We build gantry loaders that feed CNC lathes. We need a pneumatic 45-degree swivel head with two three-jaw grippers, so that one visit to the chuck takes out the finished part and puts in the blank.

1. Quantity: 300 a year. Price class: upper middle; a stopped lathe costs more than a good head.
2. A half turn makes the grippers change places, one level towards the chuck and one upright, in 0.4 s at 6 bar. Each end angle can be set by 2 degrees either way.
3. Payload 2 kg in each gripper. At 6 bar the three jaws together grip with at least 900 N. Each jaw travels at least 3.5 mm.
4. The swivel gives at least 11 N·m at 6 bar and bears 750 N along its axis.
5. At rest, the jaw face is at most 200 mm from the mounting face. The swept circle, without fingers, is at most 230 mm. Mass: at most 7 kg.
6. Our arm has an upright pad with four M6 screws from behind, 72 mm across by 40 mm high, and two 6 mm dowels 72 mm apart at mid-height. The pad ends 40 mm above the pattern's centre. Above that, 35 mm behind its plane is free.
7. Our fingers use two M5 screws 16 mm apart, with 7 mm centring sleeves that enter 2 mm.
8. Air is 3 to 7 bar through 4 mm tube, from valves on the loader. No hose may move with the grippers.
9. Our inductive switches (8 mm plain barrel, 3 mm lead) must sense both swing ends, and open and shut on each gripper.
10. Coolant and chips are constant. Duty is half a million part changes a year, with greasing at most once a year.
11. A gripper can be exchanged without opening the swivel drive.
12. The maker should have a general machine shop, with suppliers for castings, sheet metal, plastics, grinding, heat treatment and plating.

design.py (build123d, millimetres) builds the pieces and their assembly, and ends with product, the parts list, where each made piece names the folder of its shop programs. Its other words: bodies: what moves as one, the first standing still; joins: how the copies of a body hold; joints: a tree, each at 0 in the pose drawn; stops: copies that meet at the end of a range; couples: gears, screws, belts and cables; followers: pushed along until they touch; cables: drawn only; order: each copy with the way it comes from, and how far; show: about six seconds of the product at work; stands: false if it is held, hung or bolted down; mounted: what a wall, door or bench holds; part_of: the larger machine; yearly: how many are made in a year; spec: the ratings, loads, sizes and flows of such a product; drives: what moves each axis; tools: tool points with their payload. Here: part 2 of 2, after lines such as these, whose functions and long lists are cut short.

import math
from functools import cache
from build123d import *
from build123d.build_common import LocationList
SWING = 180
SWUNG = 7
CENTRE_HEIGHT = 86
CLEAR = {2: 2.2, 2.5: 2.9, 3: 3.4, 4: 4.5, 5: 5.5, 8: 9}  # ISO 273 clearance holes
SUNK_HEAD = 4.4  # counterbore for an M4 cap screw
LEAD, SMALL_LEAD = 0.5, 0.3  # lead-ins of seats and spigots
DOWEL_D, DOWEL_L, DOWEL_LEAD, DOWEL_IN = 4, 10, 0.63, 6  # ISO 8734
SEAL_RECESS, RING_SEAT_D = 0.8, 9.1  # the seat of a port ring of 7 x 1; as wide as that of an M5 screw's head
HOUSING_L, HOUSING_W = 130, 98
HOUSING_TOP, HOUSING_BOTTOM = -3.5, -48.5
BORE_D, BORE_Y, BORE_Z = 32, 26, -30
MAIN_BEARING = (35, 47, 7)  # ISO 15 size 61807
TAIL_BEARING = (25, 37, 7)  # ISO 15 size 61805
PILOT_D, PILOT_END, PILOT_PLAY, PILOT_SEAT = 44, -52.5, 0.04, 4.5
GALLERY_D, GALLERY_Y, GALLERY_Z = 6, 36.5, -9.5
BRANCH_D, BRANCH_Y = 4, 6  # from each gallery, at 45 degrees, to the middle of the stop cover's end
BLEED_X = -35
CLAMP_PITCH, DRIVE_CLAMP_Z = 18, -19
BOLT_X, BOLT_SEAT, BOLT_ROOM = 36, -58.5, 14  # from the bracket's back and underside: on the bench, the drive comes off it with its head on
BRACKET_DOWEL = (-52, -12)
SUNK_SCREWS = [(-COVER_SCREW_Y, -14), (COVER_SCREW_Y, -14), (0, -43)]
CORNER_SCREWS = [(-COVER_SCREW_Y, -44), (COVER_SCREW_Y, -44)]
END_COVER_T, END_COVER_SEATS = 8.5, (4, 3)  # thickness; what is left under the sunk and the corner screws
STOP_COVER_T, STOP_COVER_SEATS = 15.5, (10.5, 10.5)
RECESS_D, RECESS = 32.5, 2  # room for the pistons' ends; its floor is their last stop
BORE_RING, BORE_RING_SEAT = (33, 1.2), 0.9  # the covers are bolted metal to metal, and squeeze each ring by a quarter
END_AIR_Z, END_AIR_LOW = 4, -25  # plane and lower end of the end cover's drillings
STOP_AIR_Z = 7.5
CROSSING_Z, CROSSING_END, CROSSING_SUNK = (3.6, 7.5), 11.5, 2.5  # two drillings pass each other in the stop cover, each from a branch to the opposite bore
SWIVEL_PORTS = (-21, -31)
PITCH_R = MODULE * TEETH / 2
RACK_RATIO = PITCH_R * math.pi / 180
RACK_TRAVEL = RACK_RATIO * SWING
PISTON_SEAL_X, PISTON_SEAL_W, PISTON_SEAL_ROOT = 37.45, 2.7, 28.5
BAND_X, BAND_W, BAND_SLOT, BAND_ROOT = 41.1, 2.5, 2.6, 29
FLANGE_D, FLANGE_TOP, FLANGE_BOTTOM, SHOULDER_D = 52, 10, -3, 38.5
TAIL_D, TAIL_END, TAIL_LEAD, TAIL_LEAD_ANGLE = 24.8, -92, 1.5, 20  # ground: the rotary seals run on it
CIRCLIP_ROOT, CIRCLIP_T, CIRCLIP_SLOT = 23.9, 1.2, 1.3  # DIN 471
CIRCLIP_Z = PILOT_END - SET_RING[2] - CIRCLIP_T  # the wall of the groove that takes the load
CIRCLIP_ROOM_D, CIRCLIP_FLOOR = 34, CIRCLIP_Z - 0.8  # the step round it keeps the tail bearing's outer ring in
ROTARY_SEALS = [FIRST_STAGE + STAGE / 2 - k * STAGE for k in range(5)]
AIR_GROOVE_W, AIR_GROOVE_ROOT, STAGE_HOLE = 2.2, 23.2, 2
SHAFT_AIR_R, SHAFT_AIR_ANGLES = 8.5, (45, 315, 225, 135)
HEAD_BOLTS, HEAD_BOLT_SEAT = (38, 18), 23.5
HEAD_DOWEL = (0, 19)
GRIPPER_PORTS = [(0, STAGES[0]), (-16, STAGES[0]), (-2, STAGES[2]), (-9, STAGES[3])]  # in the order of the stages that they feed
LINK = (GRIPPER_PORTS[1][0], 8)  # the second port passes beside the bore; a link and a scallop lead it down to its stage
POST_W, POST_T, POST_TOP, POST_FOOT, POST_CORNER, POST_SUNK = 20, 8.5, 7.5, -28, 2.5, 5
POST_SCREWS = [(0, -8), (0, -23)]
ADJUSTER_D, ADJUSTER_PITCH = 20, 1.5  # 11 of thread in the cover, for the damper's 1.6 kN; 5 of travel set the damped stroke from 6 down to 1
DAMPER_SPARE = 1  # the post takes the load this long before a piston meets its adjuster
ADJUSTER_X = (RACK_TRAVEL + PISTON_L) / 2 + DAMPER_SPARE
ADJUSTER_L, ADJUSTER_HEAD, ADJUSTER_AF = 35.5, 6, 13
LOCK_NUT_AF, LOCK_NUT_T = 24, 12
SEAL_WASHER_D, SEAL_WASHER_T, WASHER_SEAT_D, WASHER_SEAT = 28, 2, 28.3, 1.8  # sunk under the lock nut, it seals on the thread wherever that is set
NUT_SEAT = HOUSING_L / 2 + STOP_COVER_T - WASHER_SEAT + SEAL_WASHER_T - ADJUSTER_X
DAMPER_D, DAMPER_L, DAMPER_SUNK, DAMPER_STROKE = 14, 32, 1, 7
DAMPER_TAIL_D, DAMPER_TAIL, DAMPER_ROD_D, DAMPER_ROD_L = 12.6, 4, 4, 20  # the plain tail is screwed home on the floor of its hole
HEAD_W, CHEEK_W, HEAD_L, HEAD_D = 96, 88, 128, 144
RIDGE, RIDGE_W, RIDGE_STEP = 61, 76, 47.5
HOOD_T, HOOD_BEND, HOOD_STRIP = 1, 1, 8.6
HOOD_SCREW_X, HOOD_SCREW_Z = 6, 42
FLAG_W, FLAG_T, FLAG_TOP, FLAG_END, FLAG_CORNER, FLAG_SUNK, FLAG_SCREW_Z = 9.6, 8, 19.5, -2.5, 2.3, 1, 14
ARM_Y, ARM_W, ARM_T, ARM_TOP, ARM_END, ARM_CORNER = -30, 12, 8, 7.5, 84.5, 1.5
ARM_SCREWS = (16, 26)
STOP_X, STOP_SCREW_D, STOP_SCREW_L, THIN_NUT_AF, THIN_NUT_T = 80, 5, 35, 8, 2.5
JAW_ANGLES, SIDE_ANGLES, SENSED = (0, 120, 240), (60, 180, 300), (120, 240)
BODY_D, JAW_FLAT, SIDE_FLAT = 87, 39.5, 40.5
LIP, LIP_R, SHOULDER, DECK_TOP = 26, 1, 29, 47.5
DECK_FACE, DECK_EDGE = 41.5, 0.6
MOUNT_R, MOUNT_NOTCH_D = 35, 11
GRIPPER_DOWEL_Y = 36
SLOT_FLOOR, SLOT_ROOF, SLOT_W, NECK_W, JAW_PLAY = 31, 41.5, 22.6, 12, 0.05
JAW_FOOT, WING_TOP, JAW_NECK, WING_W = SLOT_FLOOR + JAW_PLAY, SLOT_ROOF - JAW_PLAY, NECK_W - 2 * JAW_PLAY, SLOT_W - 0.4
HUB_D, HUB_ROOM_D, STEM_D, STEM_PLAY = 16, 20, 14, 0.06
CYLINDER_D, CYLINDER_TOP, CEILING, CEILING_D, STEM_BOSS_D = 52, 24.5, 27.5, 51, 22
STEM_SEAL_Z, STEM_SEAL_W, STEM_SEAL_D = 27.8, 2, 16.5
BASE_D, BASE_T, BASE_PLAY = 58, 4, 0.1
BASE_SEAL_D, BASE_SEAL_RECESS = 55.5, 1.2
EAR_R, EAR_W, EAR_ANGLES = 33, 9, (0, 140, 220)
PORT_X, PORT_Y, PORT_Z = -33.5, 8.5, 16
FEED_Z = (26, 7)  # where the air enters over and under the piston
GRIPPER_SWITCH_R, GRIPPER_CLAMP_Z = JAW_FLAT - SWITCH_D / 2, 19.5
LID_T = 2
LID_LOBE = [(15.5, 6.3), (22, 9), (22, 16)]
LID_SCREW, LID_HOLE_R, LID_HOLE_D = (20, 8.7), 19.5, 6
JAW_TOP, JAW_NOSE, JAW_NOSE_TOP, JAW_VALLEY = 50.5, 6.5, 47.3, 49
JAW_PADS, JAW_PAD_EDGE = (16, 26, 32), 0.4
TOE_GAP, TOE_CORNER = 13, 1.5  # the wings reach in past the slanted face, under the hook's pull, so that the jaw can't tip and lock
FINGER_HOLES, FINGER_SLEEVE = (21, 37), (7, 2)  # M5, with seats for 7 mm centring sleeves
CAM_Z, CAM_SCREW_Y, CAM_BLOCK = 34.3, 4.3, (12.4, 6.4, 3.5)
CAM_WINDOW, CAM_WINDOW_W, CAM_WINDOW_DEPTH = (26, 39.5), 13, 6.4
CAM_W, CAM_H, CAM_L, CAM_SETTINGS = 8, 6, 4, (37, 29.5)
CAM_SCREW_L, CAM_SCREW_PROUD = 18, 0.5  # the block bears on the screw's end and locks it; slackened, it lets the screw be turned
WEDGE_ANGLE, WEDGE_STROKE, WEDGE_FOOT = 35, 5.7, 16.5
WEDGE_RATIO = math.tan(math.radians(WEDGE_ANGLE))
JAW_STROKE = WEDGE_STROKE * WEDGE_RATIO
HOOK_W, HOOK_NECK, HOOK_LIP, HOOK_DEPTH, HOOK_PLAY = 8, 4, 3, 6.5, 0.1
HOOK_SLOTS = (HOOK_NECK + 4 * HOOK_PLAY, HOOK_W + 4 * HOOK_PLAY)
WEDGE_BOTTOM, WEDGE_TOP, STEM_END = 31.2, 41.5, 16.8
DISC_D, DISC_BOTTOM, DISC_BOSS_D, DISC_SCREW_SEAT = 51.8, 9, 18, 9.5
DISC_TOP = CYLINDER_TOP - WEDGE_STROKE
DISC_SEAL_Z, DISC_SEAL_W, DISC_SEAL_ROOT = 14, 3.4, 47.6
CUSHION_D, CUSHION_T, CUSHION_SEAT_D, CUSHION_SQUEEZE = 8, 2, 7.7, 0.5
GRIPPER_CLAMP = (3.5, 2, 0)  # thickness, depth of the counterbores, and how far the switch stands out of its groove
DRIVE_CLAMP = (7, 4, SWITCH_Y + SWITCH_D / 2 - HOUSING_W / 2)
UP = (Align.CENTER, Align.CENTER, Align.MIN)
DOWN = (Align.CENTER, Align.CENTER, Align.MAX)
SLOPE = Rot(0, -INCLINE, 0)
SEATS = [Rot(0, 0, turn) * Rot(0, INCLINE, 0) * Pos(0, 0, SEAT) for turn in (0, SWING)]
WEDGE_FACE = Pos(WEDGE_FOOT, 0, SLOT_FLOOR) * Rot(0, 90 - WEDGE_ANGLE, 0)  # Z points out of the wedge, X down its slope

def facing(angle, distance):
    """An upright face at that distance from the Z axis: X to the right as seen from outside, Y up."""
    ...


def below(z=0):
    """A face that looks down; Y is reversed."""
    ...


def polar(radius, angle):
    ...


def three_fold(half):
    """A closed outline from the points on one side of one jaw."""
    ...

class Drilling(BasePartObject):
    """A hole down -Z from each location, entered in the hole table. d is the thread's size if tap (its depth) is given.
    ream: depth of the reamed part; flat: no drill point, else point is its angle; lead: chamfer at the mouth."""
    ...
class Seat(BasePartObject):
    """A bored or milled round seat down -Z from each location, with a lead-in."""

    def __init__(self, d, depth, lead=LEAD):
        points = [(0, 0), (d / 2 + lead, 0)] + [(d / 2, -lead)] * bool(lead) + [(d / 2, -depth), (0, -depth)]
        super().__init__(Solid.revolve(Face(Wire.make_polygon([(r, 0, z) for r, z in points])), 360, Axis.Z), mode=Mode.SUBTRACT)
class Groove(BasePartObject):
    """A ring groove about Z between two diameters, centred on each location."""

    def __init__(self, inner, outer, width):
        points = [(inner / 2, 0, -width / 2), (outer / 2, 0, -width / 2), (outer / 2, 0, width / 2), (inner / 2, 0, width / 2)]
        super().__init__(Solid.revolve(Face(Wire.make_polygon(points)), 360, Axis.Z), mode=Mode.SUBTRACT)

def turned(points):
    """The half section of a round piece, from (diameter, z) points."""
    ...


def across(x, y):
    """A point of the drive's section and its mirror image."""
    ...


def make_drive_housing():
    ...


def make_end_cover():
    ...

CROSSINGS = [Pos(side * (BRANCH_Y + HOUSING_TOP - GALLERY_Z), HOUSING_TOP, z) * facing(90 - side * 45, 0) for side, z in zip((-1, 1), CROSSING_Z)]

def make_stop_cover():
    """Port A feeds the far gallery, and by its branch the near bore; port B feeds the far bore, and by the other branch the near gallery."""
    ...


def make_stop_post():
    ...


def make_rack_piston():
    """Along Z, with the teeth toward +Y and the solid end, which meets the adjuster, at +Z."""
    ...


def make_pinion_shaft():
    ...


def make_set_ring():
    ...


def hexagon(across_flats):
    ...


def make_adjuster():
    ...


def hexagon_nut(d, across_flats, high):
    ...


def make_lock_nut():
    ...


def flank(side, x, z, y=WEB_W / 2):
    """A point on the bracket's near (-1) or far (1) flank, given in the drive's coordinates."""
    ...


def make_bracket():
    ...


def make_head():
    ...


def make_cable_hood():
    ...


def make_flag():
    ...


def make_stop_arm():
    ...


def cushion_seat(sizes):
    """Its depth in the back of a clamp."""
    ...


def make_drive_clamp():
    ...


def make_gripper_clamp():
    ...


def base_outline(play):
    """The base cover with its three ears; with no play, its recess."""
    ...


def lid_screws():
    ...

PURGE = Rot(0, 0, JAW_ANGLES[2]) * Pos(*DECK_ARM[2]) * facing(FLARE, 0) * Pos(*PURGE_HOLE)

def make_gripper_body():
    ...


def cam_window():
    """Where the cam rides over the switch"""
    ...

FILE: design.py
def jaw_wings():
    with BuildSketch() as wings:
        with Locations((JAW_NOSE, 0)):
            Rectangle(DECK_FACE - JAW_NOSE, WING_W, align=(Align.MIN, Align.CENTER))
        chamfer(wings.vertices().group_by(Axis.X)[0], TOE_CORNER)
    return wings.sketch


def make_base_jaw():
    (inner, valley, outer), window, wings = JAW_PADS, cam_window(), jaw_wings()
    with BuildPart() as jaw:
        with BuildSketch(Plane.XZ):
            Polygon((JAW_NOSE, JAW_FOOT), (DECK_FACE, JAW_FOOT), (DECK_FACE, JAW_TOP), (outer, JAW_TOP), (outer, JAW_VALLEY), (valley, JAW_VALLEY), (valley, JAW_TOP),
                    (inner, JAW_TOP), (inner, JAW_NOSE_TOP), (JAW_NOSE, JAW_NOSE_TOP), align=None)
        extrude(amount=JAW_NECK / 2, both=True)
        chamfer(jaw.edges().group_by(Axis.Z)[-1], JAW_PAD_EDGE)
        extrude(Pos(0, 0, JAW_FOOT) * wings, amount=WING_TOP - JAW_FOOT)
        with Locations(WEDGE_FACE):  # slanted face and the T-slot for the wedge's hook
            Box(60, TOE_GAP, 20, align=DOWN, mode=Mode.SUBTRACT)
            Box(60, HOOK_SLOTS[0], HOOK_DEPTH, align=UP, mode=Mode.SUBTRACT)
            with Locations((0, 0, HOOK_LIP)):
                Box(60, HOOK_SLOTS[1], HOOK_DEPTH - HOOK_LIP, align=UP, mode=Mode.SUBTRACT)
        with Locations(*[(x, 0, JAW_TOP) for x in FINGER_HOLES]):
            Drilling("finger screws", 5, 10, tap=8)
            Drilling("centring sleeves", FINGER_SLEEVE[0], FINGER_SLEEVE[1], flat=True)
        extrude(Pos(0, 0, JAW_FOOT) * window, amount=CAM_WINDOW_DEPTH, mode=Mode.SUBTRACT)
        with Locations(facing(0, DECK_FACE) * Pos(0, CAM_Z)):
            Drilling("cam screw", 3.2, CAM_SCREW_L - CAM_SCREW_PROUD - 0.3, point=118)  # the screw's tip stands in the drill's cone
            with Locations(*across(CAM_SCREW_Y, 0)):
                Drilling("cam block screws", 2, 4, tap=3.2, point=118)
    return jaw.part


def wedge_outline():
    with BuildSketch() as star:
        Circle(HUB_D / 2)
        with PolarLocations(0, 3):
            Rectangle(WEDGE_FOOT + 7.3, HOOK_W, align=(Align.MIN, Align.CENTER))
        fillet([v for v in star.vertices() if abs(math.hypot(v.X, v.Y) - HUB_D / 2) < 0.01], 3.2)
    return star.sketch


def stem_profile():
    stem = STEM_D - STEM_PLAY
    return [(stem - 0.8, STEM_END), (stem, STEM_END + 1), (stem, WEDGE_BOTTOM)]


def make_wedge():
    star = wedge_outline()
    with BuildPart() as wedge:
        extrude(Pos(0, 0, WEDGE_BOTTOM) * star, amount=WEDGE_TOP - WEDGE_BOTTOM)
        with PolarLocations(0, 3), Locations(WEDGE_FACE):
            with Locations((0, 0, HOOK_DEPTH - HOOK_PLAY)):
                Box(60, HOOK_W + 2, 20, align=UP, mode=Mode.SUBTRACT)
            with Locations(*[(0, side * (HOOK_NECK / 2 + 2), -2 * HOOK_PLAY) for side in (-1, 1)]):
                Box(60, 4, HOOK_LIP + 3 * HOOK_PLAY, align=UP, mode=Mode.SUBTRACT)
        revolve(turned([(0, STEM_END), *stem_profile(), (0, WEDGE_BOTTOM)]), Axis.Z)
        with Locations(below(STEM_END)):
            Drilling("piston screw", 5, 12.5, tap=10)
    return wedge.part


def gripper_piston_profile():
    return [(DISC_D - 2 * LEAD, DISC_TOP), (DISC_D, DISC_TOP - LEAD), (DISC_D, DISC_BOTTOM + LEAD), (DISC_D - 2 * LEAD, DISC_BOTTOM), (DISC_BOSS_D, DISC_BOTTOM), (DISC_BOSS_D, BASE_T + LEAD), (DISC_BOSS_D - 2 * LEAD, BASE_T)]


def make_gripper_piston():
    with BuildPart() as piston:
        revolve(turned([(CLEAR[5], DISC_TOP), *gripper_piston_profile(), (CLEAR[5], BASE_T)]), Axis.Z)
        with Locations((0, 0, DISC_SEAL_Z)):
            Groove(DISC_SEAL_ROOT, CYLINDER_D, DISC_SEAL_W)
        with Locations((0, 0, DISC_TOP)):
            Seat(STEM_D, DISC_TOP - STEM_END, SMALL_LEAD)
            Seat(RING_SEAT_D, DISC_TOP - STEM_END + SEAL_RECESS, 0)
        with Locations(below(BASE_T)):
            Seat(RING_SEAT_D, DISC_SCREW_SEAT - BASE_T, 0)
    return piston.part


def make_base_cover():
    outline = base_outline(BASE_PLAY)
    with BuildPart() as cover:
        extrude(Pos(0, 0, BASE_PLAY) * outline, amount=BASE_T - BASE_PLAY)
        with Locations(below(BASE_PLAY)), Locations(*[polar(EAR_R, angle) for angle in EAR_ANGLES]):
            Drilling("countersunk screw holes", CLEAR[3], BASE_T + 0.5, lead=1.7)
    return cover.part


def lid_outline():
    with BuildSketch() as lid:
        Polygon(*three_fold(LID_LOBE), align=None)
        with PolarLocations(LID_HOLE_R, 3, SIDE_ANGLES[0]):
            Circle(LID_HOLE_D / 2, mode=Mode.SUBTRACT)
    return lid.sketch


def make_centre_lid():
    with BuildPart() as lid:
        extrude(lid_outline(), amount=LID_T)
        with Locations((0, 0, LID_T)), Locations(*lid_screws()):
            Drilling("countersunk screw holes", CLEAR[2.5], LID_T + 0.5, lead=1.35)
    return lid.part


def cam_block_outline():
    with BuildSketch() as outline:
        RectangleRounded(CAM_BLOCK[0], CAM_BLOCK[1], 1.5)
    return outline.sketch


def make_cam_block():
    with BuildPart() as block:
        extrude(cam_block_outline(), amount=CAM_BLOCK[2])
        with Locations((0, 0, CAM_BLOCK[2])):
            Drilling("way for the key", 2.2, CAM_BLOCK[2] + 0.5, lead=SMALL_LEAD)
            with Locations(*across(CAM_SCREW_Y, 0)):
                Drilling("screw holes", CLEAR[2], CAM_BLOCK[2] + 0.5)
    return block.part


def make_switch_cam():
    """A nut that the cam screw moves along the jaw's window"""
    with BuildPart() as cam:
        Box(CAM_W, CAM_H, CAM_L)
        with Locations((0, 0, CAM_L / 2)):
            Drilling("cam screw", 3, CAM_L + 2, tap=CAM_L + 1.1)
    return cam.part


# =============================== Bought parts ===============================
CAP_HEADS = {2: (3.8, 1.5), 2.5: (4.5, 2), 3: (5.5, 2.5), 4: (7, 3), 5: (8.5, 4), 8: (13, 6)}  # ISO 4762: head, key


@cache
def cap_screw(d, length, head_height=None):
    (head, key), high, tip = CAP_HEADS[d], head_height or d, 0.12 * min(d, 5)
    with BuildPart() as screw:
        revolve(turned([(0, high), (head - 0.18 * d, high), (head, high - 0.1 * d), (head, 0), (d, 0), (d, tip - length), (d - 2 * tip, -length), (0, -length)]), Axis.Z)
        extrude(Pos(0, 0, high) * hexagon(key), amount=-0.55 * high, mode=Mode.SUBTRACT)
    return screw.part


@cache
def countersunk_screw(d, length):
    head, tip = 2.24 * d, 0.1 * d
    with BuildPart() as screw:
        revolve(turned([(0, 0), (head, 0), (d, (d - head) / 2), (d, tip - length), (d - 2 * tip, -length), (0, -length)]), Axis.Z)
        extrude(hexagon(0.62 * d), amount=-0.44 * d, mode=Mode.SUBTRACT)
    return screw.part


@cache
def set_screw(d, length):
    tip = 0.12 * d
    with BuildPart() as screw:
        revolve(turned([(0, 0), (d, 0), (d, tip - length), (d - 2 * tip, -length), (0, -length)]), Axis.Z)
        extrude(hexagon(d / 2), amount=-0.39 * min(d, length), mode=Mode.SUBTRACT)
    return screw.part


@cache
def o_ring(bore, cord):
    with BuildPart() as ring:
        Torus((bore + cord) / 2, cord / 2)
    return ring.part


@cache
def plain_ring(inner, outer, width):
    with BuildPart() as ring:
        revolve(turned([(inner, 0), (outer, 0), (outer, width), (inner, width)]), Axis.Z)
    return ring.part


def make_dowel():
    with BuildPart() as pin:
        tip = DOWEL_D - 2 * DOWEL_LEAD * math.tan(math.radians(15))
        revolve(turned([(0, 0), (tip, 0), (DOWEL_D, DOWEL_LEAD), (DOWEL_D, DOWEL_L), (0, DOWEL_L)]), Axis.Z)
        fillet(pin.faces().sort_by(Axis.Z)[-1].edges(), 0.3)
    return pin.part


def make_port_plug():
    with BuildPart() as plug:
        revolve(turned([(0, 3.8), (7.6, 3.8), (9.3, 3.3), (9.3, 0.9), (7.6, 0.5), (7.6, 0), (5, 0), (5, -3.5), (4, -4), (0, -4)]), Axis.Z)
        extrude(hexagon(8), amount=4, both=True, mode=Mode.INTERSECT)
    return plug.part


def make_push_in_fitting():
    with BuildPart() as fitting:
        revolve(turned([(2.5, -4), (4.2, -4), (5, -3.6), (5, 0), (8, 0), (8, 12), (6, 12), (6, 13), (7.7, 13), (7.7, 14.5), (4.1, 14.5), (4.1, 1.5), (2.5, 1.5)]), Axis.Z)
        extrude(Pos(0, 0, 1.5) * hexagon(2.55), amount=-4, mode=Mode.SUBTRACT)
    return fitting.part


def make_cushion():
    with BuildPart() as cushion:
        Cylinder(CUSHION_D / 2, CUSHION_T, align=DOWN)
    return cushion.part


def make_damper_body():
    with BuildPart() as damper:
        shoulder = DAMPER_L - DAMPER_TAIL
        revolve(turned([(0, 0), (DAMPER_TAIL_D, 0), (DAMPER_D, 0.7), (DAMPER_D, shoulder - 0.7), (DAMPER_TAIL_D, shoulder), (DAMPER_TAIL_D, DAMPER_L), (0, DAMPER_L)]), Axis.Z)
        Box(DAMPER_D + 1, 2, 1.5, align=UP, mode=Mode.SUBTRACT)  # for a forked screwdriver
        Cylinder(DAMPER_ROD_D / 2 + 0.03, DAMPER_ROD_L - DAMPER_SUNK + 1, align=UP, mode=Mode.SUBTRACT)
    return damper.part


def make_damper_rod():
    with BuildPart() as rod:
        Cylinder(DAMPER_ROD_D / 2, DAMPER_ROD_L, align=UP)
        chamfer(rod.edges().filter_by(GeomType.CIRCLE), 0.3)
    return rod.part


def bearing_ring(inner, outer, seals_to=None):
    """A ring of the main bearing, with the balls' groove; the outer one carries the two seals."""
    bore, outside, width = MAIN_BEARING
    with BuildPart() as ring:
        with BuildSketch(Plane.XZ) as section:
            with Locations(((inner + outer) / 4, width / 2)):
                Rectangle((outer - inner) / 2, width)
            chamfer(section.vertices(), 0.3)
            with Locations(((bore + outside) / 4, width / 2)):
                Circle(1.56, mode=Mode.SUBTRACT)
            if seals_to:
                with Locations((seals_to / 2, 0.6), (seals_to / 2, width - 0.6)):
                    Rectangle((inner - seals_to) / 2 + 0.3, 0.6, align=(Align.MIN, Align.CENTER))
        revolve(axis=Axis.Z)
    return ring.part


def make_bearing_balls():
    bore, outside, width = MAIN_BEARING
    with BuildPart() as balls:
        with BuildSketch(Plane.XZ):
            with Locations(((bore + outside) / 4, width / 2 + 0.6)):
                Rectangle(1.05, 2.4)
        revolve(axis=Axis.Z)
        with Locations((0, 0, width / 2)), PolarLocations((bore + outside) / 4, 25):
            Sphere(1.5)
    return balls.part


def make_circlip():
    inner, lug, gap = CIRCLIP_ROOT / 2, 4.4, 4.2
    with BuildPart() as ring:
        with BuildSketch():
            with Locations((0, 0.6)):
                Circle(inner + 2.4)
            with Locations(*across(gap / 2 + 2, -0.6 * inner)):
                Rectangle(4, inner + lug, align=(Align.CENTER, Align.MAX))
            Circle(inner + lug, mode=Mode.INTERSECT)
            Circle(inner, mode=Mode.SUBTRACT)
            Rectangle(gap, 2 * inner, align=(Align.CENTER, Align.MAX), mode=Mode.SUBTRACT)
            with Locations(*across(gap / 2 + 2, -13.8)):
                Circle(1, mode=Mode.SUBTRACT)
        extrude(amount=CIRCLIP_T)
    return ring.part


def make_guide_band():
    with BuildPart() as band:
        Cylinder(BORE_D / 2 - 0.02, BAND_W)
        Cylinder(BAND_ROOT / 2, BAND_W, mode=Mode.SUBTRACT)
        Box(BORE_D, 1, BAND_W, align=(Align.MIN, Align.CENTER, Align.CENTER), mode=Mode.SUBTRACT)
    return band.part


# =============================== Places ===============================
UPRIGHT = Pos(0, 0, CENTRE_HEIGHT)
DRIVE = UPRIGHT * SLOPE
HEAD = DRIVE * Rot(0, 0, -SWUNG)
GRIPPERS = [HEAD * seat for seat in SEATS]
JAWS = [gripper * Rot(0, 0, angle) for gripper in GRIPPERS for angle in JAW_ANGLES]
CAM_FACES = [gripper * facing(angle, DECK_FACE + CAM_SCREW_PROUD) * Pos(0, CAM_Z) for gripper in GRIPPERS for angle in SENSED]
CAMS = [gripper * facing(angle, setting) * Pos(0, CAM_Z) for gripper in GRIPPERS for angle, setting in zip(SENSED, CAM_SETTINGS)]
GRIPPER_CLAMPS = [gripper * facing(angle, JAW_FLAT) * Pos(0, GRIPPER_CLAMP_Z) for gripper in GRIPPERS for angle in SENSED]
DRIVE_CLAMPS = [DRIVE * facing(angle, HOUSING_W / 2) * Pos(0, DRIVE_CLAMP_Z) for angle in (-90, 90)]
STOP_COVER, END_COVER = [DRIVE * facing(angle, HOUSING_L / 2) for angle in (0, 180)]
RACK_SHIFT = RACK_TRAVEL / 2 - SWUNG * RACK_RATIO
RACKS = [DRIVE * Pos(-side * RACK_SHIFT, side * BORE_Y, BORE_Z) * Rot(0, 90, 0) * Rot(0, 0, 90 + side * 90) for side in (-1, 1)]
ADJUSTERS = [DRIVE * facing(0, ADJUSTER_X) * Pos(side * BORE_Y, BORE_Z) for side in (-1, 1)]
DAMPER_OUT = [SWUNG * RACK_RATIO + DAMPER_SPARE, DAMPER_STROKE]
ARMS = [HEAD * Pos(0, ARM_Y, ARM_TOP - ARM_T) * Rot(0, 0, turn) for turn in (0, 180)]
STOPS = [HEAD * Pos(side * STOP_X, 0, ARM_TOP - ARM_T / 2) for side in (1, -1)]
POST = STOP_COVER * Pos(0, 0, STOP_COVER_T - POST_SUNK)
HOOD_SCREWS = [HEAD * facing(angle, CHEEK_W / 2 + HOOD_T) * Pos(*p) for angle in (-90, 90) for p in across(HOOD_SCREW_X, HOOD_SCREW_Z)]
FLAG = HEAD * facing(-90, HEAD_W / 2 - FLAG_SUNK) * Pos(0, FLAG_SCREW_Z)
SUNK = Pos(0, 0, -0.5)  # plugs lie this far under their face
DRIVE_PLUGS = [*[END_COVER * facing(90, HOUSING_TOP) * Pos(*p) * SUNK for p in across(GALLERY_Y, END_AIR_Z)],
               END_COVER * facing(0, HOUSING_W / 2) * Pos(END_AIR_LOW, END_AIR_Z) * SUNK,
               STOP_COVER * facing(90, HOUSING_TOP) * Pos(-GALLERY_Y, STOP_AIR_Z) * SUNK,
               *[STOP_COVER * mouth * Pos(0, 0, -CROSSING_SUNK) * SUNK for mouth in CROSSINGS],
               DRIVE * facing(-90, HOUSING_W / 2 - 2.5) * Pos(BLEED_X, GALLERY_Z) * SUNK,
               DRIVE * Pos(*LINK, CIRCLIP_FLOOR) * SUNK]
GRIPPER_PLUGS = [gripper * mouth * SUNK for gripper in GRIPPERS for mouth in (*[facing(180, SIDE_FLAT) * Pos(x, z) for x, z in zip((-PORT_Y, PORT_Y), FEED_Z)], PURGE)]
COVER_PORTS = [*[cover * Pos(*p) for cover in (END_COVER, STOP_COVER) for p in across(GALLERY_Y, GALLERY_Z)], *[STOP_COVER * Pos(*p) for p in across(BRANCH_Y, GALLERY_Z)]]
CUSHIONS = [place * Pos(0, 0, cushion_seat(sizes)) for places, sizes in ((DRIVE_CLAMPS, DRIVE_CLAMP), (GRIPPER_CLAMPS, GRIPPER_CLAMP)) for place in places]
PORT_PLUGS = [*[UPRIGHT * flank(-1, x, z) for x, z in GRIPPER_PORTS[:2]], *[gripper * facing(180, SIDE_FLAT) * Pos(*p) for gripper in GRIPPERS for p in across(PORT_Y, PORT_Z)]]
FITTINGS = [*[UPRIGHT * flank(1, x, z) for x, z in GRIPPER_PORTS], *[STOP_COVER * facing(0, HOUSING_W / 2) * Pos(z, STOP_AIR_Z) for z in SWIVEL_PORTS]]

if __name__ == "__main__":
    cushion, rack, adjuster, lock_nut, band = make_cushion(), make_rack_piston(), make_adjuster(), make_lock_nut(), make_guide_band()
    damper, damper_rod, dowel, port_plug, fitting = make_damper_body(), make_damper_rod(), make_dowel(), make_port_plug(), make_push_in_fitting()
    arm, thin_nut, drive_clamp, gripper_clamp, cam = make_stop_arm(), hexagon_nut(STOP_SCREW_D, THIN_NUT_AF, THIN_NUT_T), make_drive_clamp(), make_gripper_clamp(), make_switch_cam()
    body, jaw, wedge, piston, base, lid, cam_block = make_gripper_body(), make_base_jaw(), make_wedge(), make_gripper_piston(), make_base_cover(), make_centre_lid(), make_cam_block()
    main_bearing = DRIVE * Pos(0, 0, HOUSING_TOP - MAIN_BEARING[2])
    tail_bearing = DRIVE * Pos(0, 0, PILOT_END)
    assembly = Compound(children=[
        UPRIGHT * make_bracket(),  # Bracket-1
        DRIVE * make_drive_housing(),  # Drive housing-1
        STOP_COVER * make_stop_cover(),  # Stop cover-1
        END_COVER * make_end_cover(),  # End cover-1
        *[cover * Pos(*p, BORE_RING_SEAT / 2) * o_ring(*BORE_RING) for cover in (END_COVER, STOP_COVER) for p in across(BORE_Y, BORE_Z)],  # Bore ring
        *[place * Pos(0, 0, SEAL_RECESS / 2) * o_ring(7, 1) for place in COVER_PORTS],  # Cover port ring
        *[STOP_COVER * Pos(*p, z) * cap_screw(4, 20) for points, z in zip((SUNK_SCREWS, CORNER_SCREWS), STOP_COVER_SEATS) for p in points],  # Stop cover screw
        *[END_COVER * Pos(*p, z) * cap_screw(4, 12) for points, z in zip((SUNK_SCREWS, CORNER_SCREWS), END_COVER_SEATS) for p in points],  # End cover screw
        POST * make_stop_post(),  # Stop post-1
        *[POST * Pos(*p, POST_T - SUNK_HEAD + 0.2) * cap_screw(4, 10) for p in POST_SCREWS],  # Post screw
        *[DRIVE * Pos(*p) * below(BOLT_SEAT) * cap_screw(8, 25) for p in across(BOLT_X, 0)],  # Housing bolt
        *[place * rack for place in RACKS],  # Rack piston
        *[place * Pos(0, 0, side * PISTON_SEAL_X) * o_ring(28, 2) for place in RACKS for side in (1, -1)],  # Rack seal
        *[place * Pos(0, 0, side * BAND_X) * band for place in RACKS for side in (1, -1)],  # Guide band
        *[place * Rot(0, 0, 10) * adjuster for place in ADJUSTERS],  # Adjuster
        *[place * Pos(0, 0, NUT_SEAT) * Rot(0, 0, 25) * lock_nut for place in ADJUSTERS],  # Lock nut
        *[place * Pos(0, 0, NUT_SEAT - SEAL_WASHER_T) * plain_ring(ADJUSTER_D, SEAL_WASHER_D, SEAL_WASHER_T) for place in ADJUSTERS],  # Adjuster seal
        *[place * Pos(0, 0, DAMPER_SUNK) * damper for place in ADJUSTERS],  # Damper body
        *[place * Pos(0, 0, -out) * damper_rod for place, out in zip(ADJUSTERS, DAMPER_OUT)],  # Damper rod
        HEAD * make_pinion_shaft(),  # Pinion shaft-1
        main_bearing * bearing_ring(42.8, MAIN_BEARING[1], 39.3),  # Main bearing outer ring-1
        main_bearing * bearing_ring(MAIN_BEARING[0], 39.2),  # Main bearing inner ring-1
        main_bearing * make_bearing_balls(),  # Main bearing balls-1
        tail_bearing * plain_ring(28.9, TAIL_BEARING[1], TAIL_BEARING[2]),  # Tail bearing outer ring-1
        tail_bearing * plain_ring(TAIL_BEARING[0], 28.8, TAIL_BEARING[2]),  # Tail bearing inner ring-1
        HEAD * Pos(0, 0, CIRCLIP_Z + CIRCLIP_T) * make_set_ring(),  # Set ring-1
        HEAD * Pos(0, 0, CIRCLIP_Z) * make_circlip(),  # Circlip-1
        *[DRIVE * Pos(0, 0, z) * o_ring(24.5, 1.5) for z in ROTARY_SEALS],  # Rotary seal
        *[HEAD * Pos(*polar(SHAFT_AIR_R, angle)) * below(TAIL_END) * set_screw(5, 5) for angle in SHAFT_AIR_ANGLES],  # Shaft plug
        *[HEAD * Pos(*polar(SHAFT_AIR_R, angle), FLANGE_TOP - SEAL_RECESS / 2) * o_ring(5, 1) for angle in SHAFT_AIR_ANGLES],  # Shaft port ring
        *[place * fitting for place in FITTINGS],  # Push-in fitting
        *[place * port_plug for place in PORT_PLUGS],  # Port plug
        *[place * set_screw(3, 3) for place in DRIVE_PLUGS + GRIPPER_PLUGS],  # Drilling plug
        *[place * drive_clamp for place in DRIVE_CLAMPS],  # Drive clamp
        *[place * Pos(*p, DRIVE_CLAMP[0] - DRIVE_CLAMP[1]) * cap_screw(4, 8) for place in DRIVE_CLAMPS for p in across(CLAMP_PITCH / 2, 0)],  # Drive clamp screw
        DRIVE * Pos(*BRACKET_DOWEL, HOUSING_BOTTOM - DOWEL_IN) * dowel,  # Dowel-1
        HEAD * Pos(*HEAD_DOWEL, FLANGE_TOP - DOWEL_IN) * dowel,  # Dowel-2
        *[gripper * Pos(0, side * GRIPPER_DOWEL_Y, -DOWEL_IN) * dowel for gripper in GRIPPERS for side in (-1, 1)],  # Dowel
        HEAD * make_head(),  # Head-1
        *[HEAD * Pos(0, 0, HEAD_BOLT_SEAT) * place * cap_screw(5, 20) for place in GridLocations(*HEAD_BOLTS, 2, 2)],  # Head bolt
        HEAD * make_cable_hood(),  # Cable hood-1
        *[place * plain_ring(2.7, 6, 0.5) for place in HOOD_SCREWS],  # Hood washer
        *[place * Pos(0, 0, 0.5) * cap_screw(2.5, 6) for place in HOOD_SCREWS],  # Hood screw
        FLAG * make_flag(),  # Flag-1
        FLAG * Pos(0, 0, FLAG_T - SUNK_HEAD) * cap_screw(4, 10),  # Flag screw-1
        *[place * arm for place in ARMS],  # Stop arm
        *[place * Pos(x, 0) * below(SUNK_HEAD) * cap_screw(4, 10) for place in ARMS for x in ARM_SCREWS],  # Arm screw
        *[place * facing(-90, POST_W / 2 + STOP_SCREW_L) * set_screw(STOP_SCREW_D, STOP_SCREW_L) for place in STOPS],  # Stop screw
        *[place * Pos(0, ARM_Y) * facing(angle, ARM_W / 2 + k * THIN_NUT_T) * Rot(0, 0, 15 * k) * thin_nut for place in STOPS for angle in (-90, 90) for k in (0, 1)],  # Stop nut
        *[gripper * Pos(PORT_X, side * PORT_Y, -SEAL_RECESS / 2) * o_ring(7, 1) for gripper in GRIPPERS for side in (-1, 1)],  # Gripper port ring
        *[gripper * body for gripper in GRIPPERS],  # Gripper body
        *[gripper * Pos(*polar(MOUNT_R, angle), SHOULDER) * cap_screw(5, 40) for gripper in GRIPPERS for angle in SIDE_ANGLES[::2]],  # Gripper screw
        *[gripper * Pos(-MOUNT_R, 0, SHOULDER) * cap_screw(5, 35) for gripper in GRIPPERS],  # Ridge screw
        *[place * jaw for place in JAWS],  # Base jaw
        *[gripper * wedge for gripper in GRIPPERS],  # Wedge
        *[gripper * piston for gripper in GRIPPERS],  # Gripper piston
        *[gripper * below(DISC_SCREW_SEAT) * cap_screw(5, 16) for gripper in GRIPPERS],  # Piston screw
        *[gripper * Pos(0, 0, STEM_END - SEAL_RECESS / 2) * o_ring(7, 1) for gripper in GRIPPERS],  # Stem end ring
        *[gripper * Pos(0, 0, DISC_SEAL_Z) * o_ring(47, 2.5) for gripper in GRIPPERS],  # Piston seal
        *[gripper * Pos(0, 0, STEM_SEAL_Z) * o_ring(13.8, 1.5) for gripper in GRIPPERS],  # Stem seal
        *[gripper * Pos(0, 0, BASE_T + BASE_SEAL_RECESS / 2) * o_ring(52.5, 1.5) for gripper in GRIPPERS],  # Base seal
        *[gripper * base for gripper in GRIPPERS],  # Base cover
        *[gripper * Pos(*polar(EAR_R, angle)) * below(BASE_PLAY + 0.04) * countersunk_screw(3, 10) for gripper in GRIPPERS for angle in EAR_ANGLES],  # Base cover screw
        *[gripper * Pos(0, 0, DECK_TOP) * lid for gripper in GRIPPERS],  # Centre lid
        *[gripper * Pos(0, 0, DECK_TOP + LID_T) * place * countersunk_screw(2.5, 6) for gripper in GRIPPERS for place in lid_screws()],  # Lid screw
        *[place * cam_block for place in CAM_FACES],  # Cam block
        *[place * Pos(*p, CAM_BLOCK[2]) * cap_screw(2, 6) for place in CAM_FACES for p in across(CAM_SCREW_Y, 0)],  # Cam block screw
        *[place * set_screw(3, CAM_SCREW_L) for place in CAM_FACES],  # Cam screw
        *[place * cam for place in CAMS],  # Switch cam
        *[place * gripper_clamp for place in GRIPPER_CLAMPS],  # Gripper clamp
        *[place * Pos(*p, GRIPPER_CLAMP[0] - GRIPPER_CLAMP[1]) * cap_screw(4, 8, 2.8) for place in GRIPPER_CLAMPS for p in across(CLAMP_PITCH / 2, 0)],  # Gripper clamp screw
        *[place * cushion for place in CUSHIONS],  # Cushion
    ])


# =============================== Product ===============================
def point(place, x=0, y=0, z=0):
    return [round(v, 4) for v in (place * Pos(x, y, z)).position]


def way(place, x=0, y=0, z=1):
    return [round(v, 6) for v in (place * Pos(x, y, z)).position - place.position]


def copies(name, first, last=None):
    return [f"{name}-{k}" for k in range(first, (last or first) + 1)]


def thread(male, d, pitch, start, end, at=(0, 0)):
    return {"male": male, "d": d, "pitch": pitch, "from": [*at, start], "to": [*at, end]}


def made(folder, material, finish, **more):
    return {"folder": folder, "material": material, "finish": finish, **more}


def nitrile(size):
    return {"bought": f"ORING {size}", "material": "rubber NBR", "finish": "black rubber"}


ANODISED, YELLOW, BRIGHT, BLACK = "#aaa384 anodised aluminium", "#c3cc38 plastic", "stainless steel", "blackened steel"
MAIN_BEARING_NAME = "deep groove ball bearing 61807-2RS, 35 x 47 x 7, sealed, 3.4 kN"
DAMPER_NAME = "hydraulic shock absorber M14 x 1, stroke 7 mm, 15 J, spring return, for use inside air cylinders"

pieces = {
    "Bracket": made("bracket", "aluminium 6061-T6", ANODISED),
    "Drive housing": made("drive_housing", "aluminium 6061-T6", ANODISED),
    "Stop cover": made("stop_cover", "aluminium 6061-T6", ANODISED,
                       threads=[thread(False, ADJUSTER_D, ADJUSTER_PITCH, RECESS, STOP_COVER_T - WASHER_SEAT, p) for p in across(BORE_Y, BORE_Z)]),
    "End cover": made("end_cover", "aluminium 6061-T6", ANODISED),
    "Rack piston": made("rack_piston", "alloy steel 42CrMo4", "steel"),
    "Pinion shaft": made("pinion_shaft", "alloy steel 42CrMo4", "steel"),
    "Set ring": made("set_ring", "steel C45", "ground steel"),
    "Adjuster": made("adjuster", "stainless steel 303", BRIGHT, threads=[thread(True, ADJUSTER_D, ADJUSTER_PITCH, 0, ADJUSTER_L)]),
    "Lock nut": made("lock_nut", "steel C45", "nickel", threads=[thread(False, ADJUSTER_D, ADJUSTER_PITCH, 0, LOCK_NUT_T)]),
    "Drive clamp": made("drive_clamp", "acetal (POM)", YELLOW),
    "Head": made("head", "aluminium 6061-T6", ANODISED),
    "Cable hood": made("cable_hood", "PET", "clear"),
    "Flag": made("flag", "steel C45", "nickel"),

    "Stop arm": made("stop_arm", "steel C45", "nickel"),
    "Stop post": made("stop_post", "steel C45", "nickel"),
    "Gripper body": made("gripper_body", "aluminium 6061-T6", ANODISED),
    "Base jaw": made("base_jaw", "alloy steel 42CrMo4", "ground steel"),
    "Wedge": made("wedge", "alloy steel 42CrMo4", "steel"),
    "Gripper piston": made("gripper_piston", "aluminium 6061-T6", "aluminium"),
    "Base cover": made("base_cover", "aluminium 6061-T6", ANODISED),
    "Centre lid": made("centre_lid", "stainless steel 304", BRIGHT),
    "Cam block": made("cam_block", "stainless steel 303", BRIGHT),
    "Switch cam": made("switch_cam", "steel C45", "nickel"),
    "Gripper clamp": made("gripper_clamp", "acetal (POM)", YELLOW),
    "Stop cover screw": {"bought": "ISO4762 M4x20", "finish": BLACK},
    "End cover screw": {"bought": "ISO4762 M4x12", "finish": BLACK},
    "Housing bolt": {"bought": "ISO4762 M8x25", "finish": BLACK},
    "Head bolt": {"bought": "ISO4762 M5x20", "finish": BLACK},
    "Gripper screw": {"bought": "ISO4762 M5x40", "finish": BLACK},
    "Ridge screw": {"bought": "ISO4762 M5x35", "finish": BLACK},
    "Piston screw": {"bought": "ISO4762 M5x16", "finish": BLACK},
    "Arm screw": {"bought": "ISO4762 M4x10", "finish": BLACK},
    "Flag screw": {"bought": "ISO4762 M4x10", "finish": BRIGHT},
    "Drive clamp screw": {"bought": "ISO4762 M4x8", "finish": BRIGHT},
    "Hood screw": {"bought": "ISO4762 M2.5x6", "finish": BRIGHT},
    "Hood washer": {"bought": "ISO7089 M2.5", "finish": BRIGHT},
    "Cam block screw": {"bought": "ISO4762 M2x6", "finish": BRIGHT},
    "Gripper clamp screw": {"bought": "low head cap screw DIN 7984 M4 x 8", "material": "stainless steel", "finish": BRIGHT, "grams": 1.4, "threads": [thread(True, 4, 0.7, 0, -8)]},
    "Base cover screw": {"bought": "ISO10642 M3x10", "finish": BLACK},
    "Lid screw": {"bought": "ISO10642 M2.5x6", "finish": BRIGHT},
    "Cam screw": {"bought": "ISO4026 M3x18", "finish": BRIGHT},  # austenitic, and 1.5 further off than the cam: the switch doesn't see it
    "Stop screw": {"bought": "ISO4026 M5x35", "finish": BRIGHT},
    "Stop nut": {"bought": "ISO4035 M5", "finish": BRIGHT},
    "Post screw": {"bought": "ISO4762 M4x10", "finish": BLACK},
    "Drilling plug": {"bought": "ISO4026 M3x3", "finish": BRIGHT},
    "Shaft plug": {"bought": "ISO4026 M5x5", "finish": BLACK},
    "Dowel": {"bought": "hardened dowel pin 4 m6 x 10, steel, ISO 8734", "material": "hardened steel, 60 HRC", "finish": "ground steel", "grams": 0.99},
    "Port plug": {"bought": "hexagon blanking plug M5 with sealing washer", "material": "brass", "finish": "nickel", "grams": 2.3, "threads": [thread(True, 5, 0.8, 0, -4)]},
    "Push-in fitting": {"bought": "push-in pneumatic fitting M5, 4 mm tube, round body with hexagon socket, 10 bar", "material": "brass", "finish": "nickel", "grams": 3, "threads": [thread(True, 5, 0.8, 0, -4)]},
    "Damper body": {"bought": DAMPER_NAME, "material": "steel", "finish": BLACK, "grams": 28, "threads": [thread(True, DAMPER_D, 1, 0, DAMPER_L - DAMPER_TAIL)]},
    "Damper rod": {"bought": DAMPER_NAME, "material": "steel", "finish": "chrome", "grams": 2},
    "Main bearing outer ring": {"bought": MAIN_BEARING_NAME, "material": "bearing steel", "finish": "ground steel", "grams": 13.6},
    "Main bearing inner ring": {"bought": MAIN_BEARING_NAME, "material": "bearing steel", "finish": "ground steel", "grams": 11.7},
    "Main bearing balls": {"bought": MAIN_BEARING_NAME, "material": "steel balls in a brass cage", "finish": "brass", "grams": 3.1},
    "Tail bearing outer ring": {"bought": "BEARING 6805"},
    "Tail bearing inner ring": {"bought": "BEARING 6805"},
    "Circlip": {"bought": "shaft circlip DIN 471 25 x 1.2, groove 23.9 x 1.3", "material": "spring steel", "finish": "blackened spring steel", "grams": 1.8, "flexible": True},
    "Guide band": {"bought": "split piston guide ring 32 x 29 x 2.5", "material": "PTFE", "finish": "brown plastic", "grams": 0.8, "flexible": True},
    "Cushion": {"bought": "rubber disc 8 x 2, NBR, 60 Shore A", "material": "rubber NBR", "finish": "black rubber", "grams": 0.13},
    "Adjuster seal": {"bought": "thread sealing washer M20 x 1.5, 28 x 2, steel with a bonded NBR lip that seals in the thread", "material": "steel", "finish": "zinc steel", "grams": 4},
    "Bore ring": nitrile("33x1.2"),
    "Cover port ring": nitrile("7x1"),
    "Rack seal": nitrile("28x2"),
    "Rotary seal": nitrile("24.5x1.5"),
    "Shaft port ring": nitrile("5x1"),
    "Gripper port ring": nitrile("7x1"),
    "Stem end ring": nitrile("7x1"),
    "Piston seal": nitrile("47x2.5"),
    "Stem seal": nitrile("13.8x1.5"),
    "Base seal": nitrile("52.5x1.5"),
}


def put(names, place, travel, towards=(0, 0, 1), **more):
    """A step of the assembly: the copies come from that side of the place's frame."""
    return {"put": names if isinstance(names, list) else [names], "from": way(place, *towards), "travel": travel, **more}


BACK = (0, 0, -1)


CAM_OF = {2: 1, 3: 2, 5: 3, 6: 4}  # the jaws that are sensed, and their cams


def sliding_parts(j):
    """Jaw j (1 to 6) as it goes into its slot."""
    return [f"Base jaw-{j}", *([f"Switch cam-{CAM_OF[j]}", f"Cam screw-{CAM_OF[j]}"] if j in CAM_OF else [])]


def jaw_parts(j):
    return sliding_parts(j) + ([f"Cam block-{CAM_OF[j]}", *copies("Cam block screw", 2 * CAM_OF[j] - 1, 2 * CAM_OF[j])] if j in CAM_OF else [])


def jaw_steps(j):
    place, (jaw, *cam_parts) = JAWS[j - 1], sliding_parts(j)
    if not cam_parts:
        return [put(jaw, place, 40, (1, 0, 0))]
    return [{"group": f"jaw {j}", "steps": [{"put": [jaw]}, put(cam_parts[0], place, 10, BACK), put(cam_parts[1], place, 18, (1, 0, 0))]}, put(f"@jaw {j}", place, 40, (1, 0, 0))]


def piston_parts(g):
    return [f"{name}-{g}" for name in ("Wedge", "Gripper piston", "Piston screw", "Stem end ring", "Piston seal")]


def clamp_steps(name, k, cushion, place):
    return [{"group": f"clamp {cushion}", "steps": [{"put": [f"{name}-{k}"]}, put(f"Cushion-{cushion}", place, 6, BACK)]},
            put(f"@clamp {cushion}", place, 10), put(copies(f"{name} screw", 2 * k - 1, 2 * k), place, 14)]


def gripper_steps(g):
    """Gripper g (1 or 2) is built on the bench, and comes off the head by its three screws."""
    place, jaws, cams = GRIPPERS[g - 1], range(3 * g - 2, 3 * g + 1), (2 * g - 1, 2 * g)
    ports = place * facing(180, 0)
    return {"group": f"gripper {g}", "steps": [
        {"put": [f"Gripper body-{g}"]},
        put(copies("Drilling plug", 6 + 3 * g, 7 + 3 * g), ports, 8),
        put(f"Drilling plug-{8 + 3 * g}", place * PURGE, 8),
        put(copies("Port plug", 1 + 2 * g, 2 + 2 * g), ports, 8),
        put(f"Stem seal-{g}", place, 30),
        *[step for j in jaws for step in jaw_steps(j)],
        # the jaws stand 18 out, and the hooks draw them in as the wedge goes down
        put(f"Wedge-{g}", place, 40, aside={name: way(JAWS[j - 1], 18, 0, 0) for j in jaws for name in sliding_parts(j)}),
        {"group": f"piston {g}", "steps": [{"put": [f"Gripper piston-{g}"]}, put(f"Piston seal-{g}", place, 15), put(f"Stem end ring-{g}", place, 10)]},
        put(f"@piston {g}", place, 25, BACK),
        put(f"Piston screw-{g}", place, 30, BACK),
        put(f"Base seal-{g}", place, 10, BACK),
        put(f"Base cover-{g}", place, 10, BACK),
        put(copies("Base cover screw", 3 * g - 2, 3 * g), place, 15, BACK),
        put(f"Centre lid-{g}", place, 10),
        put(copies("Lid screw", 6 * g - 5, 6 * g), place, 10),
        *[step for k in cams for step in (
            put(f"Cam block-{k}", CAM_FACES[k - 1], 10),
            put(copies("Cam block screw", 2 * k - 1, 2 * k), CAM_FACES[k - 1], 12),
            *clamp_steps("Gripper clamp", k, k + 2, GRIPPER_CLAMPS[k - 1]))]]}


# Seals, bores, teeth, T-slots and the wedges' hooks are packed with lithium EP grease, NLGI 2, as they go in; it also keeps the rings in their
# seats. Slots and hooks are greased again every million grips, with the centre lid off.
order = [
    {"put": ["Drive housing-1"]},
    put("Drilling plug-7", DRIVE_PLUGS[6], 8),
    *[step for r in (1, 2) for step in (
        {"group": f"rack {r}", "steps": [{"put": [f"Rack piston-{r}"]},
                                         put(f"Rack seal-{2 * r - 1}", RACKS[r - 1], 12), put(f"Rack seal-{2 * r}", RACKS[r - 1], 12, BACK),
                                         put(f"Guide band-{2 * r - 1}", RACKS[r - 1], 8), put(f"Guide band-{2 * r}", RACKS[r - 1], 8, BACK)]},
        put(f"@rack {r}", RACKS[r - 1], 95, (0, 0, 1) if r == 1 else BACK))],
    {"group": "end cover", "steps": [
        {"put": ["End cover-1"]}, put(copies("Drilling plug", 1, 2), DRIVE, 8), put("Drilling plug-3", DRIVE_PLUGS[2], 8),
        put(copies("Bore ring", 1, 2) + copies("Cover port ring", 1, 2), END_COVER, 5, BACK)]},
    put("@end cover", END_COVER, 15),
    put(copies("End cover screw", 1, 5), END_COVER, 20),
    {"group": "stop cover", "steps": [
        {"put": ["Stop cover-1"]}, *[put(f"Drilling plug-{k}", DRIVE_PLUGS[k - 1], 10) for k in (4, 5, 6)], put(copies("Push-in fitting", 5, 6), FITTINGS[4], 10),
        put(copies("Bore ring", 3, 4) + copies("Cover port ring", 3, 6), STOP_COVER, 5, BACK)]},
    put("@stop cover", STOP_COVER, 20),
    put(copies("Stop cover screw", 1, 5), STOP_COVER, 28),
    # The flange lies on the anvil, and a sleeve over tail and teeth presses the main bearing home by its inner ring.
    {"group": "shaft", "steps": [
        {"put": ["Pinion shaft-1"]}, put([f"Main bearing {part}-1" for part in ("outer ring", "inner ring", "balls")], HEAD, 95, BACK),
        put(copies("Shaft plug", 1, 4), HEAD, 8, BACK), put("Dowel-2", HEAD, 10)]},
    # Timing: through the pinion's room the near rack is pushed on to the stop cover and the far one on to the end cover, and their flats are
    # squared; the shaft goes in with its dowel at the timing spot. Both meshes are found by hand, 8 before the bearing meets its seat,
    # into which the outer ring is a push fit. The tail bearing follows under a sleeve that bears on both rings, the flange on the anvil.
    put("@shaft", DRIVE, 100),
    put(["Tail bearing outer ring-1", "Tail bearing inner ring-1"], DRIVE, 55, BACK),
    put("Set ring-1", DRIVE, 45, BACK),
    put("Circlip-1", DRIVE, 45, BACK),
    put("Stop post-1", STOP_COVER, 12),
    put(copies("Post screw", 1, 2), STOP_COVER, 16),
    *[step for k in (1, 2) for step in (
        {"group": f"adjuster {k}", "steps": [{"put": [f"Adjuster-{k}"]}, put([f"Damper body-{k}", f"Damper rod-{k}"], STOP_COVER, 38, BACK)]},
        put(f"@adjuster {k}", STOP_COVER, 28), put(f"Adjuster seal-{k}", STOP_COVER, 32), put(f"Lock nut-{k}", STOP_COVER, 32))],
    {"group": "bracket", "steps": [
        {"put": ["Bracket-1"]}, put(["Drilling plug-8", "Dowel-1"], DRIVE, 15), *[put(f"Rotary seal-{k}", DRIVE, 45) for k in range(5, 0, -1)],
        put(copies("Port plug", 1, 2), DRIVE, 10, (0, -1, 0)), put(copies("Push-in fitting", 1, 4), DRIVE, 15, (0, 1, 0))]},
    put("@bracket", DRIVE, 50, BACK),
    put(copies("Housing bolt", 1, 2), DRIVE, 55, BACK),
    *[step for k in (1, 2) for step in clamp_steps("Drive clamp", k, k, DRIVE_CLAMPS[k - 1])],
    put(copies("Shaft port ring", 1, 4), HEAD, 5),
    {"group": "head", "steps": [
        {"put": ["Head-1"]}, put(copies("Dowel", 3, 4), GRIPPERS[0], 10), put(copies("Dowel", 5, 6), GRIPPERS[1], 10),
        put(copies("Stop arm", 1, 2), HEAD, 12, BACK), put(copies("Arm screw", 1, 4), HEAD, 18, BACK),
        put(copies("Stop screw", 1, 2), HEAD, 40, (0, -1, 0)),
        *[put([f"Stop nut-{k}", f"Stop nut-{k + 4}"], HEAD, 16, (0, side, 0)) for k, side in ((1, -1), (2, -1), (3, 1), (4, 1))],
        put("Flag-1", FLAG, 10), put("Flag screw-1", FLAG, 16)]},
    put("@head", HEAD, 25),
    put(copies("Head bolt", 1, 4), HEAD, 55),
    *[step for g in (1, 2) for step in (
        gripper_steps(g),
        put(copies("Gripper port ring", 2 * g - 1, 2 * g), GRIPPERS[g - 1], 8),
        put(f"@gripper {g}", GRIPPERS[g - 1], 15),
        put(copies("Gripper screw", 2 * g - 1, 2 * g) + [f"Ridge screw-{g}"], GRIPPERS[g - 1], 62))],
    put("Cable hood-1", HEAD, 75),
    *[put(copies(name, 2 * k + 1, 2 * k + 2), HOOD_SCREWS[2 * k], 10) for k in (0, 1) for name in ("Hood washer", "Hood screw")],
]

HEAD_PARTS = {"Head": 1, "Pinion shaft": 1, "Main bearing inner ring": 1, "Tail bearing inner ring": 1, "Set ring": 1, "Circlip": 1, "Shaft plug": 4, "Shaft port ring": 4,
              "Head bolt": 4, "Cable hood": 1, "Hood washer": 4, "Hood screw": 4, "Flag": 1, "Flag screw": 1, "Stop arm": 2, "Arm screw": 4,
              "Stop screw": 2, "Stop nut": 8, "Gripper port ring": 4, "Gripper body": 2, "Gripper screw": 4, "Ridge screw": 2, "Stem seal": 2, "Base seal": 2, "Base cover": 2,
              "Base cover screw": 6, "Centre lid": 2, "Lid screw": 12, "Gripper clamp": 4, "Gripper clamp screw": 8}
PLUGGED = [("End cover-1", 1, 3), ("Stop cover-1", 4, 6), ("Drive housing-1", 7, 7), ("Bracket-1", 8, 8), ("Gripper body-1", 9, 11), ("Gripper body-2", 12, 14)]
SIDES, HANDS = ("near", "far"), ("A", "B")
JAW_NAMES = [f"jaw {hand}{k}" for hand in HANDS for k in (1, 2, 3)]

WORKING_BAR, HIGHEST_BAR = 6, 7
RACK_FORCE = 0.9 * math.pi / 4 * BORE_D**2 * 0.1  # N on each rack for each bar, after friction
CLOSING_FORCE = 0.9 * math.pi / 4 * (CYLINDER_D**2 - STEM_D**2) * 0.1  # N at the wedge for each bar
PAYLOAD, AXIAL_LOAD = 2, 750  # kg in each gripper; N on the head

AIR_LINES = [  # each fitting, and a point in the room that it fills
    (FITTINGS[4], point(END_COVER, -BORE_Y, BORE_Z, RECESS / 2)),
    (FITTINGS[5], point(END_COVER, BORE_Y, BORE_Z, RECESS / 2)),
    (FITTINGS[0], point(GRIPPERS[0], -18, 0, CEILING - 1.5)),
    (FITTINGS[1], point(GRIPPERS[0], -18, 0, BASE_T + 2.5)),
    (FITTINGS[2], point(GRIPPERS[1], -18, 0, CEILING - 1.5)),
    (FITTINGS[3], point(GRIPPERS[1], -18, 0, BASE_T + 2.5)),
]

product = {
    "name": "Pneumatic 45 degree swivel head with two three-jaw grippers",
    "yearly": 300,
    "part_of": "gantry loader of a CNC lathe",
    "stands": False,
    "mounted": ["Bracket-1"],
    "pieces": pieces,
    "bodies": {
        "frame": ["Bracket-1", "Drive housing-1"],
        "head": [name for piece, count in HEAD_PARTS.items() for name in copies(piece, 1, count)] + copies("Dowel", 2, 6) + copies("Port plug", 3, 6) + copies("Drilling plug", 9, 14) + copies("Cushion", 3, 6),
        **{f"{side} rack": [f"Rack piston-{k}", *copies("Rack seal", 2 * k - 1, 2 * k), *copies("Guide band", 2 * k - 1, 2 * k)] for k, side in enumerate(SIDES, 1)},
        **{f"{side} damper": [f"Damper rod-{k}"] for k, side in enumerate(SIDES, 1)},
        **{f"piston {hand}": piston_parts(g) for g, hand in enumerate(HANDS, 1)},
        **{name: jaw_parts(j) for j, name in enumerate(JAW_NAMES, 1)},
    },
    # All screws but those of the hood, and both dampers, go in with medium threadlocker; they are listed as plain threads
    "joins": [
        *[[name, clamp, "press"] for name, clamp in zip(copies("Cushion", 1, 6), copies("Drive clamp", 1, 2) + copies("Gripper clamp", 1, 4))],
        # the plugs are held by their threads; the glue is thread sealant
        *[[name, "Pinion shaft-1", "glue"] for name in copies("Shaft plug", 1, 4)],
        *[[name, host, "glue"] for host, first, last in PLUGGED for name in copies("Drilling plug", first, last)],
        # push fits in H7 bores and light press fits on k5 journals; shoulders, set ring and circlip take the axial load
        ["Main bearing outer ring-1", "Drive housing-1", "press"], ["Main bearing inner ring-1", "Pinion shaft-1", "press"],
        ["Tail bearing outer ring-1", "Drive housing-1", "press"], ["Tail bearing inner ring-1", "Pinion shaft-1", "press"],
        ["Dowel-1", "Bracket-1", "press"], ["Dowel-2", "Pinion shaft-1", "press"], *[[name, "Head-1", "press"] for name in copies("Dowel", 3, 6)],
    ],
    # The stop screws (each end angle), the adjusters (damping) and the cam screws (switch points) are set once and locked,
    # by their nuts and by the cam blocks; they stand as set and have no joints
    "joints": [
        {"name": "swivel", "type": "hinge", "on": "frame", "moves": "head", "at": point(DRIVE), "axis": way(DRIVE, *BACK), "range": [-SWUNG, SWING - SWUNG]},
        *[{"name": f"{side} rack", "type": "slide", "on": "frame", "moves": f"{side} rack", "at": point(place), "axis": way(place, 0, 0, sign),
           "range": [-SWUNG * RACK_RATIO, (SWING - SWUNG) * RACK_RATIO]} for side, place, sign in zip(SIDES, RACKS, (-1, 1))],
        *[{"name": f"{side} damper", "type": "slide", "on": "frame", "moves": f"{side} damper", "at": point(place), "axis": way(place),
           "range": [out - DAMPER_STROKE, out]} for side, place, out in zip(SIDES, ADJUSTERS, DAMPER_OUT)],
        *[{"name": f"grip {hand}", "type": "slide", "on": "head", "moves": f"piston {hand}", "at": point(place, z=DISC_SEAL_Z), "axis": way(place), "range": [0, WEDGE_STROKE]}
          for hand, place in zip(HANDS, GRIPPERS)],
        *[{"name": name, "type": "slide", "on": "head", "moves": name, "at": point(place, FINGER_HOLES[0], 0, SLOT_ROOF), "axis": way(place, 1, 0, 0), "range": [0, JAW_STROKE]}
          for name, place in zip(JAW_NAMES, JAWS)],
    ],
    "stops": [
        {"joint": "swivel", "at": -SWUNG, "between": ["Stop screw-1", "Stop post-1"]},
        {"joint": "swivel", "at": SWING - SWUNG, "between": ["Stop screw-2", "Stop post-1"]},
        *[{"joint": f"grip {hand}", "at": at, "between": [f"Gripper piston-{g}", f"{name}-{g}"]}
          for g, hand in enumerate(HANDS, 1) for at, name in ((0, "Base cover"), (WEDGE_STROKE, "Gripper body"))],
    ],
    "couples": [
        *[{"follows": f"{side} rack", "drive": "swivel", "ratio": RACK_RATIO, "between": [f"Rack piston-{k}", "Pinion shaft-1"]} for k, side in enumerate(SIDES, 1)],
        *[{"follows": name, "drive": f"grip {HANDS[j // 3]}", "ratio": WEDGE_RATIO, "between": [f"Base jaw-{j + 1}", f"Wedge-{j // 3 + 1}"]} for j, name in enumerate(JAW_NAMES)],
    ],
    "followers": [{"joint": f"{side} damper", "between": [f"Damper rod-{k}", f"Rack piston-{k}"], "toward": -1} for k, side in enumerate(SIDES, 1)],
    "drives": [
        *[{"joint": f"{side} rack", "by": ["Drive housing-1", f"Rack piston-{k}"], "rated": round(RACK_FORCE * WORKING_BAR), "peak": round(RACK_FORCE * HIGHEST_BAR), "speed": 110}
          for k, side in enumerate(SIDES, 1)],
        *[{"joint": f"grip {hand}", "by": [f"Gripper body-{g}", f"Gripper piston-{g}"], "rated": round(CLOSING_FORCE * WORKING_BAR), "peak": round(CLOSING_FORCE * HIGHEST_BAR), "speed": 110}
          for g, hand in enumerate(HANDS, 1)],
    ],
    "tools": [{"on": f"Centre lid-{g}", "at": point(place, z=JAW_TOP + 15), "payload_kg": PAYLOAD} for g, place in enumerate(GRIPPERS, 1)],
    # Supply. Air at 3 to 7 bar from three 5/2 valves on the loader: two push-in fittings on the stop cover feed the rack pistons; four on the
    # bracket feed the grippers through the rotary distributor, the shaft and the head. Air holds the head against the post and the jaws on the
    # work; there is no brake and no spring, so the loader has exhaust throttles for the swing and double check valves against a loss of air.
    # Arms, post and jaws can crush a finger: the head runs only inside the machine's guard.
    # 24 V DC, 0.3 A from the loader's fused inputs, for the buyer's six sealed M8 proximity switches, 20 long, each with its own high-flex
    # lead of 3. None is fitted as sold, so the unit has no wire or contact of its own. The two leads on the housing go straight to the loader.
    # The four from the grippers pass behind the hood, down the ramps in the ridge and straight through head, shaft and bracket; they are
    # plugged in on the loader, 0.4 m further on, and laid at mid swing, so that they twist by 180 degrees a metre each way.
    "cables": [],
    "order": order,
    "show": [
        {"move": {"grip A": WEDGE_STROKE, "grip B": WEDGE_STROKE, "swivel": -SWUNG}, "seconds": 0.6},
        {"move": {"grip B": 0}, "seconds": 0.6},
        {"move": {"swivel": SWING - SWUNG}, "seconds": 1.6},
        {"move": {"grip A": 0, "grip B": WEDGE_STROKE}, "seconds": 0.8},
        {"move": {"swivel": 0}, "seconds": 1.6},
        {"move": {"grip B": 0}, "seconds": 0.6},
    ],
    "spec": {
        "grams": 5700,
        "mates": [["Bracket-1", "M6"], ["Base jaw-1", "M5"]],
        "work": [
            {"drive": "near rack", "by": "fluid", "out": "swivel", "travel": SWING, "newtons": 11000, "rated": round(2 * RACK_FORCE * WORKING_BAR)},
            *[{"drive": f"grip {hand}", "by": "fluid", "out": f"jaw {hand}1", "travel": round(JAW_STROKE, 1), "newtons": 900, "rated": round(CLOSING_FORCE * WORKING_BAR)} for hand in HANDS],
        ],
        "loads": [
            {"on": "Head-1", "newtons": AXIAL_LOAD, "way": way(DRIVE), "at": point(HEAD, z=RIDGE)},
            {"on": "Base jaw-1", "newtons": round(CLOSING_FORCE * HIGHEST_BAR / WEDGE_RATIO / len(JAW_ANGLES)), "way": way(JAWS[0], 1, 0, 0), "at": point(JAWS[0], FINGER_HOLES[0], 0, JAW_TOP)},
            {"joint": "swivel", "newton_metres": round(2 * RACK_FORCE * HIGHEST_BAR * PITCH_R / 1000, 1)},
            *[{"in": name, "bar": HIGHEST_BAR} for name in ("Drive housing-1", "Gripper body-1", "Gripper body-2")],
        ],
        "flows": [{"of": "air", "bar": HIGHEST_BAR, "in": point(fitting, z=-2), "out": room, "open": {"swivel": 0}, "bore": STAGE_HOLE} for fitting, room in AIR_LINES],
    },
}
